**Kick-off memo: rotating carousel stand for six pipettes**

Our laboratory customers leave hand pipettes lying on the bench, where liquid runs back into the shaft and the one they want is under the others. We need a bench stand that stores six upright and turns to bring any of them to the front. Plan for 20,000 a year.

**What it holds**
- Six pipettes of up to 130 g, with bodies up to 25 mm across and a finger hook near the top.
- Hooks follow no standard. They are up to 10 mm wide and reach 16 to 22 mm from the body. Most turn down 6 to 12 mm at the tip; some are flat.
- A pipette reaches up to 230 mm below its hook.

**In use**
- Each pipette stays within 10° of upright, its cone at least 20 mm above the base.
- Fingers need 30 mm between neighbouring bodies. A pipette comes free with a lift of 20 mm or less.
- The carousel turns either way without end. It needs no more than 1 N at its rim, however it is loaded.
- The stand must not tip under a sideways push of 1 N at hook height, empty or partly loaded. It must also stay up on a 10° slope with three neighbouring pipettes downhill.
- People will carry it full, in one hand, from the top. It must survive a snatched pull of 60 N there.

**Size and mass, without pipettes**
- Within a 180 mm circle and 400 mm high.
- No more than 700 g.

**Surroundings and cleaning**
- Indoors, 5 to 40 °C.
- Wiped with water, mild detergent, 70% ethanol and dilute bleach. Drips must drain away from the places that hold the pipettes.
- Whatever carries the pipettes must come off by hand, without tools, for cleaning.

Processes, materials and suppliers are open.

The designer's answer:

**1. What the pipettes and the hand do to the stand**

Six pipettes weigh 6 × 1.3 = 7.8 N. The worst uneven load is three neighbours: with their centres 60.5 mm from the axis, they tilt the carousel with 2 × 1.3 × 60.5 = 157 N mm. A 1 N push at hook height, about 300 mm up, tips the stand with 300 N mm. The snatch is 60 N upward, possibly at the edge of the grip.

**2. Only the head turns**

The whole stand could turn on a bearing in its base. That bearing would sit among the drips, and a 1 N push at the rim would load it with about 270 N mm on top of the pipettes' 157. I put the bearing at the top of a fixed column, level with the hand's push. Only a light slotted head turns, and the ballast stays still.

**3. Hang by the hook, with nothing to click**

Clips round the body would have to suit every maker's shape. A saddle uses the hook that every pipette here has.

- Six flared slots at 60° guide the hooks in. Each saddle's crest is 38 mm from the axis, with a pocket behind it for the hook's tip.
- The pocket's floor is 14.5 mm below the crest, so a long hook's 12 mm tip fits and the lift stays under 20 mm.
- The pocket is at least 11 mm wide, for a 10 mm hook.
- A nib 2 mm below the crest gives short hooks a step to rest on and long ones an edge to catch behind.
- The body leans on a concave apron 48 mm from the axis, of 16 mm radius. A 25 mm body then has its centre at 60.5 mm, and neighbours are 60.5 − 25 = 35.5 mm apart.

The apron ends 25.5 mm below the crest. The weight acts about 22.5 mm outside the crest, so on the apron alone the hook would be pulled outward with 22.5/25.5 = 0.9 of the weight. A turned-down tip holds that; a flat one may slide. A scalloped rest ring therefore holds the bodies as far out as the aprons do, 124 mm below the crest, and cuts the pull to 22.5/124 = 0.18. It hangs under the head on three hollow legs and turns with it.

A shaft only 10 mm wide at the ring lies 7.5 mm further in than a 25 mm body. Over the 99 mm from apron to ring that is a lean of about 4°, which also slopes the hook. Flat hooks remain a weakness: they need a friction of about 0.2 to stay on when upright, and 0.18 + 7.5/99 = 0.26 at this lean, which wet plastic may not give, and a pipette that slides out drops. Saddle and nib together reach 48 − 32 = 16 mm in from the apron, so the tip of a 16 mm hook cannot drop behind them. Before release, the saddles need a pad with more grip for flat hooks and a narrower top for short ones; neither is in the model yet. Both kinds must then pass trials, wet and turning.

**4. How tall**

The crests are 300.5 mm above the bench. A pipette that hangs 10° inward brings its cone over a point of the domed base about 37 mm high, which still leaves about 33 mm under a 230 mm pipette.

**5. Weight, not width, keeps it up**

Six feet on a 136 mm circle put the nearest tipping line at 68 × cos 30° = 58.9 mm. The plastic and small parts weigh about 315 g, or 3.1 N, and would tip at 3.1 × 58.9/300.5 = 0.61 N. Widening the base to the full 180 mm raises that only to about 0.7 N.

A steel disc 115 × 4 mm adds 325 g. At 640 g the empty stand tips at 6.3 × 58.9/300.5 = 1.23 N, and one pipette on the pushed side barely changes this. The base stays at 160 mm.

On the slope, three pipettes move the centre of mass 2 × 130 × 60.5/1030 = 15 mm, leaving 44 mm to the tipping line. At 10° that allows a centre 44/tan 10° = 250 mm high. Even with everything except the ballast placed at 300 mm, the centre would be at 209 mm.

**6. A long plain bearing**

Steel ball bearings would have to live with bleach, and ABS running on ABS wears. A flanged acetal bush floats between the column's journal and the head's hub, with 0.2 mm of play on the diameter at each face. The flange carries the weight and the sleeve takes the tilt.

The bush is 38 mm long. Three pipettes load its ends with 157/38 = 4.1 N each. At a friction of 0.25 the torque is 0.25 × (2 × 4.1 × 7.8 + 5.0 × 10) = 28.5 N mm, or 0.4 N at the 67 mm rim. Four neighbours tilt it less but weigh more, and need 29.7 N mm, still 0.4 N. A 10 mm bush would need about 1.1 N and fail.

The journal is 0.7 mm longer than flange and hub together, so the tightened knob never pinches the head.

**7. Lift by the column, not by the head**

A retaining clip would need a tool, and a loose head would come off in the hand. A knob with an M5 bolt screws into a brass insert in the journal's end. It keeps the head on, comes off in ten turns and takes the lifting pull straight to the column.

A 60 N pull at the grip's edge, 17.2 mm off the axis, bends the journal with 1032 N mm. At its weakest section, 15 mm across and 10 mm inside, that is 1032/265 + 60/98 = 4.5 MPa. Even a notch factor of 2.5 at the shoulder's 0.5 mm root makes that only 11 MPa, small beside ABS's yield of about 40 MPa.

The knob widens upward for grip. It is a cup, so that its wall stays even, and a blue snap-on cap closes it. Three keys carry the turning torque from cap to knob.

**8. Base and column in one piece**

A separate column needs a joint that can loosen under the tilting load and trap liquid. One ABS moulding avoids it. The price is a deep tool with a slender core, whose tip must be steadied. The wall is 2.5 mm, and the column tapers from 32.5 to 23.5 mm.

**9. Where drips go**

Each pocket has a 3 mm drain. The well round the hub has three 2.5 mm drains, and the hub stands 3 mm above its floor as a kerb, so pooled liquid does not run down into the bearing's bore. It falls on the column or the domed base and runs off.

**Making, at 20,000 a year**

- **Stand:** injection moulded in ABS and pulled along its axis. It is fed at the journal's end, and drilling the insert's seat removes the gate.
- **Head:** injection moulded in ABS. The parting steps down round the aprons, so no slides are needed. The gate in the bore is drilled out.
- **Rest ring:** injection moulded in ABS and pulled along its axis, with long pins to core the legs.
- **Knob:** ABS, moulded over the bolt and gated under the foot, clear of the hub.
- **Cap:** ABS; its short 45° beads strip off the core.
- **Bottom cover:** ABS, with hollow pillars for the screws' heads.
- **Bush:** acetal, gated on the flange's rim, off the running faces.
- **Ballast:** mild steel, blanked and pierced in one stroke, tumbled and zinc plated.
- **Bought:** ISO 4017 M5 × 10 bolt, M5 × 9.5 heat-set insert, six 3.5 × 16 tapping screws, six 12 × 3 rubber feet.

**Assembly**

1. Heat-set the insert flush in the journal.
2. Turn the stand over and lay the ballast on its ribs and bosses.
3. Add the cover, drive three screws and stick on the feet.
4. Hold the rest ring under the head and drive the other three screws up its legs.
5. Stand the base up; slide on the bush, then the head with its ring.
6. Snap the cap on the knob, with its keys in the notches.
7. Screw the knob home; check end play and free turning.

**Check against the brief**

- Six pipettes, 25 mm bodies, 10 mm hooks: met.
- Within 10° of upright: about 4° for turned-down tips, with a 10 mm shaft at the rest ring; to be tested. Missed for flat hooks, which can slide out, and for short ones, which may fall as the head turns, until the saddles are changed and trials show that they stay on.
- Cone 20 mm clear: met, about 33 mm with the pipette 10° off upright.
- 30 mm between bodies: met, except for wide bodies that narrow only just above the ring. Without the rest ring, a 5° inward lean would take 25 mm bodies below 30 mm about 65 mm under the aprons. The ring keeps them upright and 35.5 mm apart. A 10 mm shaft has its centre 53 mm from the axis at the ring and 53 − 105 × 7.5/99 = 45 mm at its lower end, which leaves 45 − 10 = 35 mm. But where the body above such a shaft is still 25 mm wide more than 5.5 × 99/7.5 = 73 mm under the aprons, the gap falls below 30 mm, and just above the ring to 53 − 25 = 28 mm. This stays open: the ring's scallops must move out by at least 2 mm. In every other gap a leg of the ring stands behind the bodies, about 12 mm from them; whether fingers reach round there is to be tested.
- Lift of 20 mm: met; the pocket is 14.5 mm deep.
- Endless turning: met; there is no stop.
- 1 N at the rim: 0.4 N worked out at the worst loading; friction to be tested.
- 1 N push: met, 1.23 N empty, with little to spare.
- 10° slope: met.
- 60 N snatch: met in the journal; the insert's hold and the cap's snap are to be tested.
- Carried full in one hand: the knob takes 6.3 + 7.8 = 14.1 N, and 48 − 17.2 = 31 mm is free for fingers between cap and bodies; the grip is to be tried.
- Size: met, 160 mm across and 342 mm high.
- Mass: met, about 640 g, of which the rest ring and its screws are about 45 g.
- 5 to 40 °C: met; ABS softens only near 90 °C, and 20 °C of warming changes the bush's 0.2 mm of play by about 0.01 mm.
- Cleaning agents: to be tested, above all ethanol on stressed ABS at the screws and insert. Bleach attacks acetal too: before release the bush must pass a soak in it or change to a plastic that resists it.
- Drainage: met at pockets and well, and at the rest ring, whose top falls outward. The base is not sealed, and drying it inside takes a screwdriver.
- Head off by hand: met, by unscrewing the knob; the rest ring lifts off with it. The knob's torque is to be tested.

design.py (build123d, millimetres) builds the pieces and their assembly, and ends with product, the parts list, where each made piece names the folder of its shop programs. Its other words: bodies: what moves as one, the first standing still; joins: how the copies of a body hold; joints: a tree, each at 0 in the pose drawn; after: joints that move first; holds_by: the pair that keeps a setting, or hand, or load; stops: copies that meet at the end of a range; order: each copy with the way it comes from, and how far; show: about six seconds of the product at work; comes_out: pulls right out; carries: the load of its use; yearly: how many are made in a year; spec: the ratings, loads, sizes and flows of such a product; turn: leaves its place by turning.

FILE: design.py
"""Carousel stand for six pipettes: a slotted head turns on the column of a weighted base."""
from functools import cache
from math import radians, tan

from build123d import *


PLACES = 6
HEAD_ANGLE = -8.5  # of the first slot, from +x
DRAFT = 1.5  # walls that have no slope of their own
FINE_DRAFT = 0.5  # ribs, bosses, journal and bores
ROOT_R = 0.5  # inside corners
PLAY = 0.3

# The knob's ISO 4017 M5 x 10 bolt and the journal's heat-set insert
THREAD_D, PITCH, BOLT_L, BOLT_AF, BOLT_HEAD_H = 5, 0.8, 10, 8, 3.5
INSERT_HOLE, INSERT_KNURL, INSERT_L = 6.4, 7.1, 9.5

# Three 3.5 x 16 tapping screws hold cover and ballast, and three more the rest ring
SCREWS, SCREW_CIRCLE = 3, 90
SCREW_D, SCREW_L, SCREW_HEAD_D, SCREW_HEAD_H = 3.5, 16, 6.6, 2.9
COVER_HOLE, BALLAST_HOLE, SCREW_BOSS_D, PILOT_D, PILOT_L = 4, 4.5, 7, 2.8, 12

# Stand: heights from the bench
BASE_D, BASE_TOP_D = 160, 153
SKIRT_Z, BASE_EDGE_Z, BASE_EDGE_R = 2, 20, 3
DOME_Z, DOME_R, BLEND_R = 36, 450, 14
COLUMN_D, COLUMN_TOP_D = 32.5, 23.5
STAND_WALL, RIB_T, RING_D = 2.5, 1.2, 46
SHOULDER_Z, SHOULDER_R, JOURNAL_D, LEAD_IN = 273.5, 2.5, 15.5, 0.5
ROOF_T, ROOF_R = 11, 1.5  # the journal's end, round the insert

# Ballast, bottom cover and feet
BALLAST_D, BALLAST_T, BALLAST_Z = 115, 4, 11
FOOT_D, FOOT_TIP_D, FOOT_H, FOOT_CIRCLE, SEAT_H = 12, 10, 3, 136, 0.5
COVER_D, COVER_T, COVER_RINGS, COVER_RIB_H, PILLAR_D = 154, 2, (30, 60, 110), 4, 12

# Bearing: an acetal bush floats between journal and hub
FLANGE_D, FLANGE_T, BUSH_L, BUSH_WALL, BUSH_PLAY = 24.5, 1.5, 38, 1.2, 0.2
HUB_L, HUB_WALL, HUB_TOP_D, END_PLAY = 38.5, 2, 20, 0.7

# Head: heights from the hub's thrust face
HEAD_D, CROWN_Z, CROWN_R, RIM_TOP_Z, RIM_Z, RIM_R = 134, 38.5, 300, 30, 17, 3
WELL_D, WELL_Z, EDGE_R = 31, 35.5, 1
POCKET_X, POCKET_W, POCKET_R = 22, 12.5, 4
FLARE_X, FLARE_ANGLE, FLARE_R = 30, 17, 15
CRADLE_R = 16  # takes pipette bodies to 28 across; their finger hooks follow no standard
APRON_X, CREST_Z, SADDLE_R, LIP_R, COVE_R = 48, 25.5, 10, 3, 2.5
APRON_TIP_W, APRON_ROOT_W, APRON_SIDE_R = 17.5, 33, 36
NIB_X, NIB_W, NIB_Z, NIB_R = 32, 7, 23.5, 0.5
HEAD_WALL, POCKET_Z, HUB_RIB_Z, DRAIN_D, DRAIN_X = 2.2, 11, 14, 3, 28
WELL_DRAINS, WELL_DRAIN_D, WELL_DRAIN_X = 3, 2.5, 13.7

# Rest ring under the head: heights from the hub's thrust face; its legs are as wide as the cover's pillars
REST_Z, REST_T, REST_FALL, REST_D, REST_BORE, REST_R = -100, 2, 2, 116, 68, 3
REST_BOSS_L, REST_PILOT_L = 16.5, 15  # in the head's lobes

# Knob and cap: heights from the journal's end
KNOB_FOOT_D, KNOB_WAIST_D, KNOB_BELLY_D, KNOB_D = 28.5, 29.5, 31, 31.4
KNOB_WAIST_Z, KNOB_BELLY_Z, KNOB_H, KNOB_FOOT_R, BELLY_R = 7, 10.5, 24.5, 1.2, 15
CAP_D, CAP_Z, CAP_RIM_H, CAP_H, CAP_EDGE_R = 34.5, 21.5, 4.5, 6.5, 0.6
KNOB_WALL, KNOB_FLOOR, BOSS_D, BOSS_H = 1.8, 2, 14, 7.5
LIP_H, BEAD, BEAD_LAND, BEAD_ANGLE, BEAD_GRIP = 1.5, 0.3, 0.2, 24, 0.05
CAP_WALL, CAP_PLAY, KEYS, KEY_W = 1.8, 0.2, 3, 1.5

HEAD_Z = SHOULDER_Z + FLANGE_T
KNOB_Z = HEAD_Z + HUB_L + END_PLAY
BALLAST_TOP = BALLAST_Z + BALLAST_T
COVER_Z = FOOT_H - SEAT_H
BUSH_BORE = JOURNAL_D + BUSH_PLAY
BORE_D = BUSH_BORE + 2 * BUSH_WALL + BUSH_PLAY
LIP_D = KNOB_D + 2 * BEAD
ON_FLOOR = (Align.CENTER, Align.CENTER, Align.MIN)


def lean(height, angle=DRAFT):
    """How far a drafted face moves sideways over a height."""
    return height * tan(radians(angle))


def corner(sketch, x, y):
    return sketch.vertices().sort_by_distance((x, y, 0))[0]


def circles_at(part, z):
    """The round edges at a height, smallest first."""
    return part.edges().filter_by(GeomType.CIRCLE).filter_by(lambda edge: abs(edge.center().Z - z) < 0.01).sort_by(SortBy.RADIUS)


def rib_outline(z_tip, z_root, at=0):
    tip, root = RIB_T / 2, RIB_T / 2 + lean(abs(z_root - z_tip), FINE_DRAFT)
    return [(at - tip, z_tip), (at + tip, z_tip), (at + root, z_root), (at - root, z_root)]


def radial_rib(r_from, r_to, z_tip, z_root):
    with BuildPart() as rib:
        with BuildSketch(Plane.YZ.offset(r_from)):
            Polygon(*rib_outline(z_tip, z_root), align=None)
        extrude(amount=r_to - r_from, dir=(1, 0, 0))
    return rib.part


@cache
def stand_body():
    """Base, column and journal as one solid."""
    journal_top = JOURNAL_D / 2 - lean(KNOB_Z - SHOULDER_Z, FINE_DRAFT)
    edge, root = (BASE_TOP_D / 2, BASE_EDGE_Z), (COLUMN_D / 2, DOME_Z)
    with BuildPart() as body:
        with BuildSketch(Plane.XZ) as section:
            with BuildLine():
                Polyline(root, (COLUMN_TOP_D / 2, SHOULDER_Z), (JOURNAL_D / 2, SHOULDER_Z), (journal_top, KNOB_Z),
                         (0, KNOB_Z), (0, SKIRT_Z), (BASE_D / 2, SKIRT_Z), edge)
                RadiusArc(root, edge, DOME_R)
            make_face()
            fillet(corner(section, *edge), BASE_EDGE_R)
            fillet(corner(section, *root), BLEND_R)
        revolve(axis=Axis.Z)
    return body.part


def make_stand():
    boss_l = DOME_Z - BALLAST_TOP
    with BuildPart() as ribs:  # ring, ribs and bosses bear on the ballast; the ribs' legs centre it and stand on the cover
        with BuildSketch(Plane.XZ):
            Polygon(*rib_outline(BALLAST_TOP, DOME_Z, RING_D / 2), align=None)
        revolve(axis=Axis.Z)
        with PolarLocations(0, PLACES):
            add(radial_rib(RING_D / 2, BASE_D / 2, BALLAST_TOP, DOME_Z))
            add(radial_rib(BALLAST_D / 2, BASE_D / 2, COVER_Z + COVER_T, DOME_Z))
        with Locations((0, 0, BALLAST_TOP)), PolarLocations(SCREW_CIRCLE / 2, SCREWS):
            Cone(SCREW_BOSS_D / 2, SCREW_BOSS_D / 2 + lean(boss_l, FINE_DRAFT), boss_l, align=ON_FLOOR)
        Cone(BALLAST_D / 2 + PLAY + lean(BALLAST_TOP), BALLAST_D / 2 + PLAY, BALLAST_TOP, align=ON_FLOOR, mode=Mode.SUBTRACT)
        add(Pos(Z=-STAND_WALL / 2) * stand_body(), mode=Mode.INTERSECT)
    with BuildPart() as stand:
        add(stand_body())
        offset(amount=-STAND_WALL, openings=stand.faces().sort_by(Axis.Z)[0], kind=Kind.INTERSECTION)
        chamfer(stand.edges().group_by(Axis.Z)[-1], LEAD_IN)
        with Locations((0, 0, KNOB_Z - ROOF_T)):
            Cylinder((JOURNAL_D - STAND_WALL) / 2, ROOF_T, align=ON_FLOOR)
        fillet(circles_at(stand, KNOB_Z - ROOF_T), ROOF_R)
        fillet(circles_at(stand, SHOULDER_Z)[0], ROOT_R)
        fillet(circles_at(stand, SHOULDER_Z - STAND_WALL)[-1], SHOULDER_R)
        add(ribs.part)
        # The screws' pilot holes with their lead-ins, and the insert's seat
        with Locations((0, 0, BALLAST_TOP)), PolarLocations(SCREW_CIRCLE / 2, SCREWS):
            Cone(PILOT_D / 2, PILOT_D / 2 - lean(PILOT_L, FINE_DRAFT), PILOT_L, align=ON_FLOOR, mode=Mode.SUBTRACT)
            Cone(SCREW_D / 2, 0, SCREW_D, align=ON_FLOOR, mode=Mode.SUBTRACT)
        with Locations((0, 0, KNOB_Z)):
            CounterSinkHole(INSERT_HOLE / 2, INSERT_KNURL / 2, 2 * ROOF_T, 90)
    return stand.part


def slot(wall):
    """The room of one pipette, along +x and grown by wall: a flared slot whose floor is apron, saddle and pocket."""
    half, far = POCKET_W / 2, HEAD_D / 2 + 5
    mouth = half + lean(far - FLARE_X, FLARE_ANGLE)
    top = Plane.XY.offset(CROWN_Z + 1)
    wide, tight = SADDLE_R + CRADLE_R, LIP_R + CRADLE_R
    with BuildLine(Plane.XZ) as path:  # the cradle's centre rises before the apron, arches over the saddle and drops into the pocket
        rise = PolarLine((APRON_X + CRADLE_R + lean(1), -1), CREST_Z - SADDLE_R + 1 + lean(wide), 90 + DRAFT)
        saddle = JernArc(rise @ 1, rise % 1, wide, 90 - DRAFT)
        lip = JernArc(saddle @ 1, saddle % 1, tight, 90 - DRAFT)
        Line(lip @ 1, lip @ 1 + lip % 1 * ((lip @ 1).Z - POCKET_Z + wall))
    with BuildPart() as room:
        with BuildSketch(top) as plan:
            Polygon((POCKET_X, -half), (FLARE_X, -half), (far, -mouth), (far, mouth), (FLARE_X, half), (POCKET_X, half), align=None)
            fillet(plan.vertices().group_by(Axis.X)[1], FLARE_R)
            fillet(plan.vertices().group_by(Axis.X)[0], POCKET_R)
            offset(amount=wall)
        extrude(amount=-CROWN_Z - 3)
        draft(room.faces().filter_by(Axis.Z, reverse=True), top, -DRAFT)
        with BuildSketch(Plane(path.wire() @ 0, x_dir=(0, 1, 0), z_dir=-(path.wire() % 0))):
            Circle(CRADLE_R + wall)
            with Locations((0, CRADLE_R / 4)):
                Rectangle(4 * CRADLE_R, CRADLE_R)
        sweep(path=path.wire(), mode=Mode.INTERSECT)
        fillet(room.edges().filter_by(GeomType.BSPLINE).filter_by_position(Axis.X, POCKET_X + POCKET_R, APRON_X + CRADLE_R / 2), COVE_R + wall)
    return room.part


def nib(wall):
    """A step behind the saddle's lip, less wall: a short hook's tip catches on it, a long one's behind it."""
    length = APRON_X - SADDLE_R - NIB_X
    with BuildPart() as step:
        with BuildSketch(Plane.XY.offset(NIB_Z - wall)), Locations((NIB_X + wall + length / 2, 0)):
            Rectangle(length, NIB_W - 2 * wall)
        extrude(amount=POCKET_Z - HEAD_WALL - NIB_Z, taper=-DRAFT)
        fillet(step.edges().group_by(Axis.Z)[1:], NIB_R)
    return step.part


@cache
def head_body(wall=0):
    """The domed drum with its well, slots and nibs, as a solid; with wall, the room inside it."""
    rim = HEAD_D / 2 - wall
    edge, well, crown = (rim - lean(RIM_TOP_Z - RIM_Z), RIM_TOP_Z - wall), WELL_D / 2 + wall, CROWN_Z - wall
    gutter = (well - lean(CROWN_Z - WELL_Z), WELL_Z - wall)
    with BuildPart() as body:
        with BuildSketch(Plane.YZ) as section:  # through a lobe
            with BuildLine():
                Polyline((well, crown), gutter, (0, WELL_Z - wall), (0, 0), (rim + lean(RIM_Z), 0), edge)
                RadiusArc((well, crown), edge, CROWN_R)
            make_face()
            fillet(corner(section, *edge), RIM_R - wall)
            fillet(corner(section, *gutter), ROOT_R)
        revolve(axis=Axis.Z)
        add([place * slot(wall) for place in PolarLocations(0, PLACES)], mode=Mode.SUBTRACT)
        dome = body.faces().filter_by(GeomType.REVOLUTION)
        fillet(dome.edges().filter_by(GeomType.BSPLINE), ROOT_R if wall else EDGE_R)
        add([place * nib(wall) for place in PolarLocations(0, PLACES)])
    return body.part


@cache
def above_parting():
    """All that lies above the head's lower edge, which steps down round each apron."""
    tip, root = APRON_TIP_W / 2, APRON_ROOT_W / 2
    with BuildPart() as tongue:
        with BuildSketch(Plane.YZ):
            with BuildLine():
                Line((0, RIM_Z), (root, RIM_Z))
                RadiusArc((tip, 0), (root, RIM_Z), APRON_SIDE_R)
                Line((tip, 0), (0, 0))
                mirror(about=Plane.YZ)
            make_face()
        extrude(amount=HEAD_D)
    with BuildPart() as room:
        with Locations((0, 0, RIM_Z)):
            Cylinder(HEAD_D, HEAD_D, align=ON_FLOOR)
        with PolarLocations(0, PLACES):
            add(tongue.part)
    return room.part


def make_head():
    hub, taper, root = BORE_D / 2 + HUB_WALL, lean(HUB_L, FINE_DRAFT), WELL_Z - HEAD_WALL / 2
    with BuildPart() as head:
        add(head_body())
        add(head_body(HEAD_WALL), mode=Mode.SUBTRACT)
        add(above_parting(), mode=Mode.INTERSECT)
        # Hub, tied to the pockets by ribs; its top is a kerb in the well
        with BuildSketch(Plane.XZ):
            Polygon((0, 0), (hub, 0), (hub + taper, root), (HUB_TOP_D / 2, HUB_L), (0, HUB_L), align=None)
        revolve(axis=Axis.Z)
        fillet(circles_at(head, WELL_Z)[0], ROOT_R)
        with PolarLocations(0, PLACES):
            add(radial_rib(hub - HUB_WALL / 2, POCKET_X - HEAD_WALL / 4, HUB_RIB_Z, root))
            add(radial_rib((WELL_D + HEAD_WALL) / 2, POCKET_X - HEAD_WALL / 4, HUB_RIB_Z, CROWN_Z - HEAD_WALL / 2))
        Cone(BORE_D / 2, BORE_D / 2 - taper, HUB_L, align=ON_FLOOR, mode=Mode.SUBTRACT)
        # Drains of the pockets and of the well
        with Locations((0, 0, POCKET_Z + 1)), PolarLocations(DRAIN_X, PLACES):
            Hole(DRAIN_D / 2, 2 * HEAD_WALL)
        with Locations((0, 0, WELL_Z + 1)), PolarLocations(WELL_DRAIN_X, WELL_DRAINS, 180 / PLACES):
            Hole(WELL_DRAIN_D / 2, 2 * HEAD_WALL)
        # Bosses in the lobes for the rest ring's screws, with their pilot holes and lead-ins
        with Locations((0, 0, RIM_Z)), PolarLocations(SCREW_CIRCLE / 2, SCREWS, 180 / PLACES):
            Cone(SCREW_BOSS_D / 2, SCREW_BOSS_D / 2 + lean(REST_BOSS_L, FINE_DRAFT), REST_BOSS_L, align=ON_FLOOR)
            Cone(PILOT_D / 2, PILOT_D / 2 - lean(REST_PILOT_L, FINE_DRAFT), REST_PILOT_L, align=ON_FLOOR, mode=Mode.SUBTRACT)
            Cone(SCREW_D / 2, 0, SCREW_D, align=ON_FLOOR, mode=Mode.SUBTRACT)
    return head.part


def make_rest():
    """A scalloped ring that holds the pipettes as far out as the aprons do; screws go up its hollow legs into the head."""
    leg, recess, height = PILLAR_D / 2, PILLAR_D / 2 - REST_T, RIM_Z - REST_Z
    with BuildPart() as rest:
        with BuildSketch(Plane.XY.offset(REST_Z - 1)) as plan:
            Circle(REST_D / 2)
            with PolarLocations(APRON_X + CRADLE_R, PLACES):
                Circle(CRADLE_R, mode=Mode.SUBTRACT)
            fillet(plan.vertices(), REST_R)
        extrude(amount=REST_FALL + REST_T + 2)
        with BuildSketch(Plane.XZ):  # it falls outward, so that drips run off
            Polygon((REST_BORE / 2, REST_Z + REST_FALL), (HEAD_D / 2, REST_Z), (HEAD_D / 2, REST_Z + REST_T),
                    (REST_BORE / 2, REST_Z + REST_FALL + REST_T), align=None)
        revolve(axis=Axis.Z, mode=Mode.INTERSECT)
        with Locations((0, 0, REST_Z)), PolarLocations(SCREW_CIRCLE / 2, SCREWS, 180 / PLACES):
            Cone(leg + lean(height, FINE_DRAFT), leg, height, align=ON_FLOOR)
            Cone(recess + lean(height - REST_T, FINE_DRAFT), recess, height - REST_T, align=ON_FLOOR, mode=Mode.SUBTRACT)
            Cylinder(COVER_HOLE / 2, 2 * height, align=ON_FLOOR, mode=Mode.SUBTRACT)
    return rest.part


def make_knob():
    """A cup with a lip for the cap, moulded over its bolt's head; its floor seats on the insert and keeps the head on."""
    foot, waist, belly, top, lip = (d / 2 for d in (KNOB_FOOT_D, KNOB_WAIST_D, KNOB_BELLY_D, KNOB_D, LIP_D))
    lip_z = KNOB_H - LIP_H
    inside = [(foot - KNOB_WALL, KNOB_FLOOR), (BOSS_D / 2 + lean(BOSS_H - KNOB_FLOOR), KNOB_FLOOR), (BOSS_D / 2, BOSS_H)]
    with BuildPart() as knob:
        with BuildSketch(Plane.XZ) as section:
            Polygon((0, 0), (foot, 0), (waist, KNOB_WAIST_Z), (belly, KNOB_BELLY_Z), (top, lip_z - BEAD),
                    (lip, lip_z), (lip, lip_z + BEAD_LAND), (top, KNOB_H), (top - KNOB_WALL, KNOB_H),
                    (belly - KNOB_WALL, KNOB_BELLY_Z), (waist - KNOB_WALL, KNOB_WAIST_Z), *inside, (0, BOSS_H), align=None)
            fillet(corner(section, belly, KNOB_BELLY_Z), BELLY_R)
            fillet(corner(section, foot, 0), KNOB_FOOT_R)
            fillet([corner(section, *point) for point in inside], 2 * ROOT_R)
        revolve(axis=Axis.Z)
        with Locations((0, 0, lip_z)), PolarLocations(top, KEYS):  # notches for the cap's keys
            Box(4 * KNOB_WALL, KEY_W + CAP_PLAY, LIP_H, align=ON_FLOOR, mode=Mode.SUBTRACT)
        with Locations((0, 0, KNOB_FLOOR)):
            add(make_bolt(), mode=Mode.SUBTRACT)
    return knob.part


def make_cap():
    """A domed lid. Short beads bend the knob's rim aside, and their 45 degree ramps draw the cap down; keys between them turn the knob."""
    seat_z, tip, groove, bore = KNOB_H - CAP_Z, KNOB_D / 2, LIP_D / 2, LIP_D / 2 + CAP_PLAY
    lip_z, edge, seat = seat_z - LIP_H + BEAD_GRIP, (CAP_D / 2 - lean(CAP_RIM_H), CAP_RIM_H), (tip - KNOB_WALL / 2, seat_z)
    with BuildPart() as bead:
        with BuildSketch(Plane.XZ):
            Polygon((bore, 0), (bore + BEAD, 0), (bore + BEAD, seat_z), (groove, seat_z), (groove, lip_z),
                    (tip, lip_z - BEAD), (tip, lip_z - BEAD - BEAD_LAND), (groove, 0), align=None)
        revolve(axis=Axis.Z, revolution_arc=BEAD_ANGLE)
    with BuildPart() as cap:
        with BuildSketch(Plane.XZ) as section:
            with BuildLine():
                Polyline(seat, (bore, seat_z), (bore, 0), (CAP_D / 2, 0), edge)
                TangentArc((0, CAP_H), edge, tangent=(1, 0))
                Line((0, CAP_H), (0, CAP_H - CAP_WALL))
                TangentArc((0, CAP_H - CAP_WALL), seat, tangent=(1, 0))
            make_face()
            fillet(corner(section, *edge), CAP_EDGE_R)
            fillet(corner(section, bore, seat_z), BEAD)
        revolve(axis=Axis.Z)
        with PolarLocations(0, KEYS, 180 / KEYS - BEAD_ANGLE / 2):
            add(bead.part)
        with Locations((0, 0, seat_z - LIP_H + CAP_PLAY)), PolarLocations(tip - KNOB_WALL / 2, KEYS):
            Box(2 * KNOB_WALL, KEY_W, LIP_H + CAP_WALL / 2, align=ON_FLOOR)
    return cap.part


def make_cover():
    edge = COVER_D / 2 - COVER_T * (BASE_D - BASE_TOP_D) / 2 / (BASE_EDGE_Z - SKIRT_Z)  # it follows the skirt's slope
    pillar, recess, height = PILLAR_D / 2, PILLAR_D / 2 - COVER_T, BALLAST_Z - COVER_Z
    with BuildPart() as cover:
        with BuildSketch(Plane.XZ) as section:
            Polygon((0, 0), (COVER_D / 2, 0), (edge, COVER_T), (0, COVER_T), align=None)
            for d in COVER_RINGS:  # ribs keep it flat
                Polygon(*rib_outline(COVER_T + COVER_RIB_H, COVER_T, d / 2)[::-1], align=None)
            fillet(section.vertices().group_by(Axis.Y)[1].sort_by(Axis.X)[1:-1], ROOT_R)
        revolve(axis=Axis.Z)
        with PolarLocations(SCREW_CIRCLE / 2, SCREWS):  # hollow pillars take the screws' heads and bear on the ballast
            Cone(pillar + lean(height), pillar, height, align=ON_FLOOR)
            Cone(recess + lean(height - COVER_T), recess, height - COVER_T, align=ON_FLOOR, mode=Mode.SUBTRACT)
            Hole(COVER_HOLE / 2)
        fillet(circles_at(cover, COVER_T)[:SCREWS], ROOT_R)
        with PolarLocations(FOOT_CIRCLE / 2, PLACES):  # a recess locates each foot
            Cone(FOOT_D / 2 + PLAY + SEAT_H, FOOT_D / 2 + PLAY, SEAT_H, align=ON_FLOOR, mode=Mode.SUBTRACT)
    return cover.part


def make_ballast():
    with BuildPart() as ballast:
        Cylinder(BALLAST_D / 2, BALLAST_T, align=ON_FLOOR)
        with PolarLocations(SCREW_CIRCLE / 2, SCREWS):
            Hole(BALLAST_HOLE / 2)
    return ballast.part


def make_bush():
    """Tapered like the journal; its flange carries the hub."""
    bore, outside, taper = BUSH_BORE / 2, BUSH_BORE / 2 + BUSH_WALL, lean(BUSH_L, FINE_DRAFT)
    with BuildPart() as bush:
        with BuildSketch(Plane.XZ) as section:
            Polygon((bore, 0), (FLANGE_D / 2, 0), (FLANGE_D / 2, FLANGE_T), (outside, FLANGE_T), (outside - taper, BUSH_L), (bore - taper, BUSH_L), align=None)
            chamfer([corner(section, bore, 0), corner(section, outside - taper, BUSH_L)], LEAD_IN)
        revolve(axis=Axis.Z)
    return bush.part


def make_bolt():
    with BuildPart() as bolt:
        with BuildSketch():
            RegularPolygon(BOLT_AF / 2, 6, major_radius=False)
        extrude(amount=BOLT_HEAD_H)
        with BuildSketch():
            Circle(THREAD_D / 2)
        extrude(amount=-BOLT_L)
    return bolt.part


def make_insert():  # drawn at its hole's size: the knurl melts into the wall
    with BuildPart() as insert:
        with BuildSketch():
            Circle(INSERT_HOLE / 2)
            Circle(THREAD_D / 2, mode=Mode.SUBTRACT)
        extrude(amount=-INSERT_L)
    return insert.part


def make_screw():
    with BuildPart() as screw:
        Cylinder(SCREW_HEAD_D / 2, SCREW_HEAD_H, align=ON_FLOOR)
        fillet(screw.edges().sort_by(Axis.Z)[-1], SCREW_HEAD_H / 2)
        with BuildSketch():
            Circle(SCREW_D / 2)
        extrude(amount=-SCREW_L)
        chamfer(screw.edges().sort_by(Axis.Z)[0], SCREW_D / 3)
    return screw.part


def make_foot():
    with BuildPart() as foot:
        with Locations((0, 0, -FOOT_H)):
            Cone(FOOT_TIP_D / 2, FOOT_D / 2, FOOT_H, align=ON_FLOOR)
    return foot.part


if __name__ == "__main__":
    screw, foot = make_screw(), make_foot()
    screw_places = [Pos(Z=BALLAST_Z - COVER_T) * place for place in PolarLocations(SCREW_CIRCLE / 2, SCREWS)]
    screw_places += [Pos(Z=HEAD_Z + RIM_Z - REST_T) * place for place in PolarLocations(SCREW_CIRCLE / 2, SCREWS, HEAD_ANGLE + 180 / PLACES)]
    assembly = Compound(children=[
        Location((0, 0, 0)) * make_stand(),  # Stand-1
        Location((0, 0, KNOB_Z)) * make_insert(),  # Insert-1
        Location((0, 0, SHOULDER_Z)) * make_bush(),  # Bush-1
        Location((0, 0, HEAD_Z), (0, 0, HEAD_ANGLE)) * make_head(),  # Head-1
        Location((0, 0, HEAD_Z), (0, 0, HEAD_ANGLE)) * make_rest(),  # Rest ring-1
        Location((0, 0, KNOB_Z)) * make_knob(),  # Knob-1
        Location((0, 0, KNOB_Z + KNOB_FLOOR)) * make_bolt(),  # Bolt-1
        Location((0, 0, KNOB_Z + CAP_Z)) * make_cap(),  # Cap-1
        Location((0, 0, BALLAST_Z)) * make_ballast(),  # Ballast-1
        Location((0, 0, COVER_Z)) * make_cover(),  # Bottom cover-1
        *[place * Rot(X=180) * screw for place in screw_places],  # Screw
        *[Pos(Z=FOOT_H) * place * foot for place in PolarLocations(FOOT_CIRCLE / 2, PLACES)],  # Foot
    ])

UP, DOWN = [0, 0, 1], [0, 0, -1]
FEET = [f"Foot-{k + 1}" for k in range(PLACES)]
REST_SCREWS = [f"Screw-{SCREWS + k + 1}" for k in range(SCREWS)]
UNSCREW = 360 * (BOLT_L - KNOB_FLOOR) / PITCH
LIFT_OFF = KNOB_Z - HEAD_Z - REST_Z  # until the rest ring clears the journal
PIPETTE_N, STAND_N, HEAD_N = 1.3, 6.3, 1.1  # weights; the head's with its rest ring
WHITE = "#f4f4f4 plastic"


def on_head(r, angle, z):
    """A point of the head, at an angle from its first slot."""
    return [round(v, 1) for v in Vector(r, 0, HEAD_Z + z).rotate(Axis.Z, HEAD_ANGLE + angle)]


SADDLES = [on_head(APRON_X - SADDLE_R, k * 360 / PLACES, CREST_Z) for k in range(PLACES)]
UNDER_RIM = on_head(HEAD_D / 2 - HEAD_WALL / 2, -180 / PLACES, RIM_Z)
LOBE_SIDE = on_head(HEAD_D / 2 - 5, 14, (RIM_Z + RIM_TOP_Z) / 2)
KNOB_GRIP = [KNOB_D / 2, 0, KNOB_Z + (KNOB_BELLY_Z + CAP_Z) / 2]

product = {
    "name": "Carousel stand for six pipettes",
    "yearly": 20000,
    "pieces": {
        "Stand": {"folder": "stand", "material": "ABS", "finish": WHITE},
        "Head": {"folder": "head", "material": "ABS", "finish": WHITE},
        "Rest ring": {"folder": "rest", "material": "ABS", "finish": WHITE},
        "Knob": {"folder": "knob", "material": "ABS", "finish": WHITE},
        "Cap": {"folder": "cap", "material": "ABS", "finish": "#6484d8 plastic"},
        "Bottom cover": {"folder": "cover", "material": "ABS", "finish": WHITE},
        "Bush": {"folder": "bush", "material": "acetal (POM)", "finish": WHITE},
        "Ballast": {"folder": "ballast", "material": "mild steel S235", "finish": "zinc steel"},
        "Insert": {"bought": "brass heat-set insert M5 x 9.5, knurl 7.1, for a 6.4 hole", "material": "brass", "finish": "brass", "grams": 1.3,
                   "threads": [{"male": False, "d": THREAD_D, "pitch": PITCH, "from": [0, 0, 0], "to": [0, 0, -INSERT_L]}]},
        "Bolt": {"bought": "ISO4017 M5x10"},
        "Screw": {"bought": "TAPPING 3.5x16"},
        "Foot": {"bought": "FOOT 12x3"},
    },
    "bodies": {"frame": ["Stand-1"], "bush": ["Bush-1"], "head": ["Head-1", "Rest ring-1", *REST_SCREWS], "knob": ["Knob-1", "Bolt-1", "Cap-1"]},
    "joins": [["Insert-1", "Stand-1", "press"],  # heat-set flush with the journal's end
              ["Knob-1", "Bolt-1", "overmould"], ["Cap-1", "Knob-1", "snap"],
              *[[name, "Bottom cover-1", "glue"] for name in FEET]],
    "joints": [
        # The bush turns with the head, since its bore is the smaller of its two running faces; the head lifts off it
        {"name": "turn", "type": "hinge", "on": "frame", "moves": "bush", "at": [0, 0, SHOULDER_Z], "axis": UP},
        {"name": "head", "type": "turn-slide", "on": "bush", "moves": "head", "at": [0, 0, HEAD_Z], "axis": UP,
         "range": [0, LIFT_OFF], "comes_out": True, "after": {"unscrew": UNSCREW}, "holds_by": "hand"},
        {"name": "unscrew", "type": "screw", "on": "frame", "moves": "knob", "at": [0, 0, KNOB_Z], "axis": UP,
         "pitch": PITCH, "range": [0, UNSCREW], "comes_out": True},
    ],
    "stops": [{"joint": "unscrew", "at": 0, "between": ["Knob-1", "Stand-1"]},
              {"joint": "head.slide", "at": 0, "between": ["Head-1", "Bush-1"]}],
    "order": [
        {"put": ["Stand-1"]},
        {"put": ["Insert-1"], "from": UP, "travel": 15},
        {"put": ["Ballast-1"], "from": DOWN, "travel": 20},
        {"put": ["Bottom cover-1"], "from": DOWN, "travel": 15},
        {"put": [f"Screw-{k + 1}" for k in range(SCREWS)], "from": DOWN, "travel": 30},
        {"put": FEET, "from": DOWN, "travel": 5},
        {"put": ["Bush-1"], "from": UP, "travel": 45},
        {"group": "carousel", "steps": [
            {"put": ["Head-1"]},
            {"put": ["Rest ring-1"], "from": DOWN, "travel": 20},
            {"put": REST_SCREWS, "from": DOWN, "travel": 135}]},  # up the hollow legs
        {"put": ["@carousel"], "from": UP, "travel": 150},
        {"group": "knob", "steps": [
            {"put": ["Bolt-1"]},
            {"put": ["Knob-1"], "from": UP, "travel": 10},  # moulded over it
            {"put": ["Cap-1"], "from": UP, "travel": 10}]},
        {"put": ["@knob"], "from": UP, "travel": 15},
    ],
    "show": [{"move": {"turn": 60}, "seconds": 1}, {"move": {"turn": 120}, "seconds": 1}, {"move": {"turn": 360}, "seconds": 2.5}, {"move": {"turn": 300}, "seconds": 1.5}],
    "carries": [{"on": ["Head-1"], "newtons": PLACES * PIPETTE_N}],
    "spec": {
        "size": [BASE_D, BASE_D, KNOB_Z + CAP_Z + CAP_H], "grams": 640,
        "mates": [], "wetted": [], "meets": ["water", "ethanol", "bleach"], "range_c": [5, 40],
        "loads": [{"on": "Knob-1", "newtons": 60, "way": UP, "at": KNOB_GRIP},
                  {"on": "Head-1", "newtons": 10, "way": DOWN, "at": SADDLES[0]}],
        "acts": [
            {"act": "turn empty head", "joint": "turn", "from": 0, "to": 360 / PLACES, "grip": "Head-1", "at": LOBE_SIDE, "hold": "Stand-1",
             "by": [["Bush-1", "Stand-1"], "weight of the head"], "curve": [[0, 3.5], [3, 3], [60, 3]], "source": "worked"},
            # A pipette also moves about 30 in or out, with no force; its curves give only the lowering and lifting
            {"act": "hang pipette", "mate": "pipette", "at": SADDLES[0], "hold": "Stand-1", "by": ["weight of the pipette"],
             "curve": [[0, -PIPETTE_N], [15, -PIPETTE_N]], "source": "worked"},
            # With one pipette on; six take about 22 N mm, and three on one side 28.5
            {"act": "turn to the next place", "joint": "turn", "from": 0, "to": 360 / PLACES, "grip": "Head-1", "at": LOBE_SIDE, "hold": "Stand-1",
             "by": [["Bush-1", "Stand-1"], "weight of the head", "friction from the pipette's weight and moment"],
             "curve": [[0, 17], [3, 14], [60, 14]], "source": "worked"},
            {"act": "take pipette", "mate": "pipette", "at": SADDLES[0], "hold": "Stand-1", "by": ["weight of the pipette"],
             "curve": [[0, PIPETTE_N], [15, PIPETTE_N]], "source": "worked"},
            {"act": "lift", "grip": "Knob-1", "at": KNOB_GRIP, "by": ["weight"], "curve": [[0, STAND_N], [50, STAND_N]], "source": "worked"},
            {"act": "unscrew knob", "joint": "unscrew", "from": 0, "to": UNSCREW, "grip": "Knob-1", "at": KNOB_GRIP, "hold": "Stand-1",
             "by": [["Knob-1", "Stand-1"], ["Bolt-1", "Insert-1"]], "curve": [[0, 400], [20, 5], [UNSCREW, 2]], "source": "usual for an M5 knob"},
            {"act": "lift head off", "joint": "head.slide", "from": 0, "to": LIFT_OFF, "grip": "Head-1", "at": UNDER_RIM, "hold": "Stand-1",
             "by": ["weight of the head"], "curve": [[0, HEAD_N], [LIFT_OFF, HEAD_N]], "source": "worked"},
            {"act": "screw knob home", "joint": "unscrew", "from": UNSCREW, "to": 0, "grip": "Knob-1", "at": KNOB_GRIP, "hold": "Stand-1",
             "by": [["Knob-1", "Stand-1"], ["Bolt-1", "Insert-1"]], "curve": [[UNSCREW, 2], [20, 5], [0, 500]], "source": "usual for an M5 knob"},
        ],
    },
}
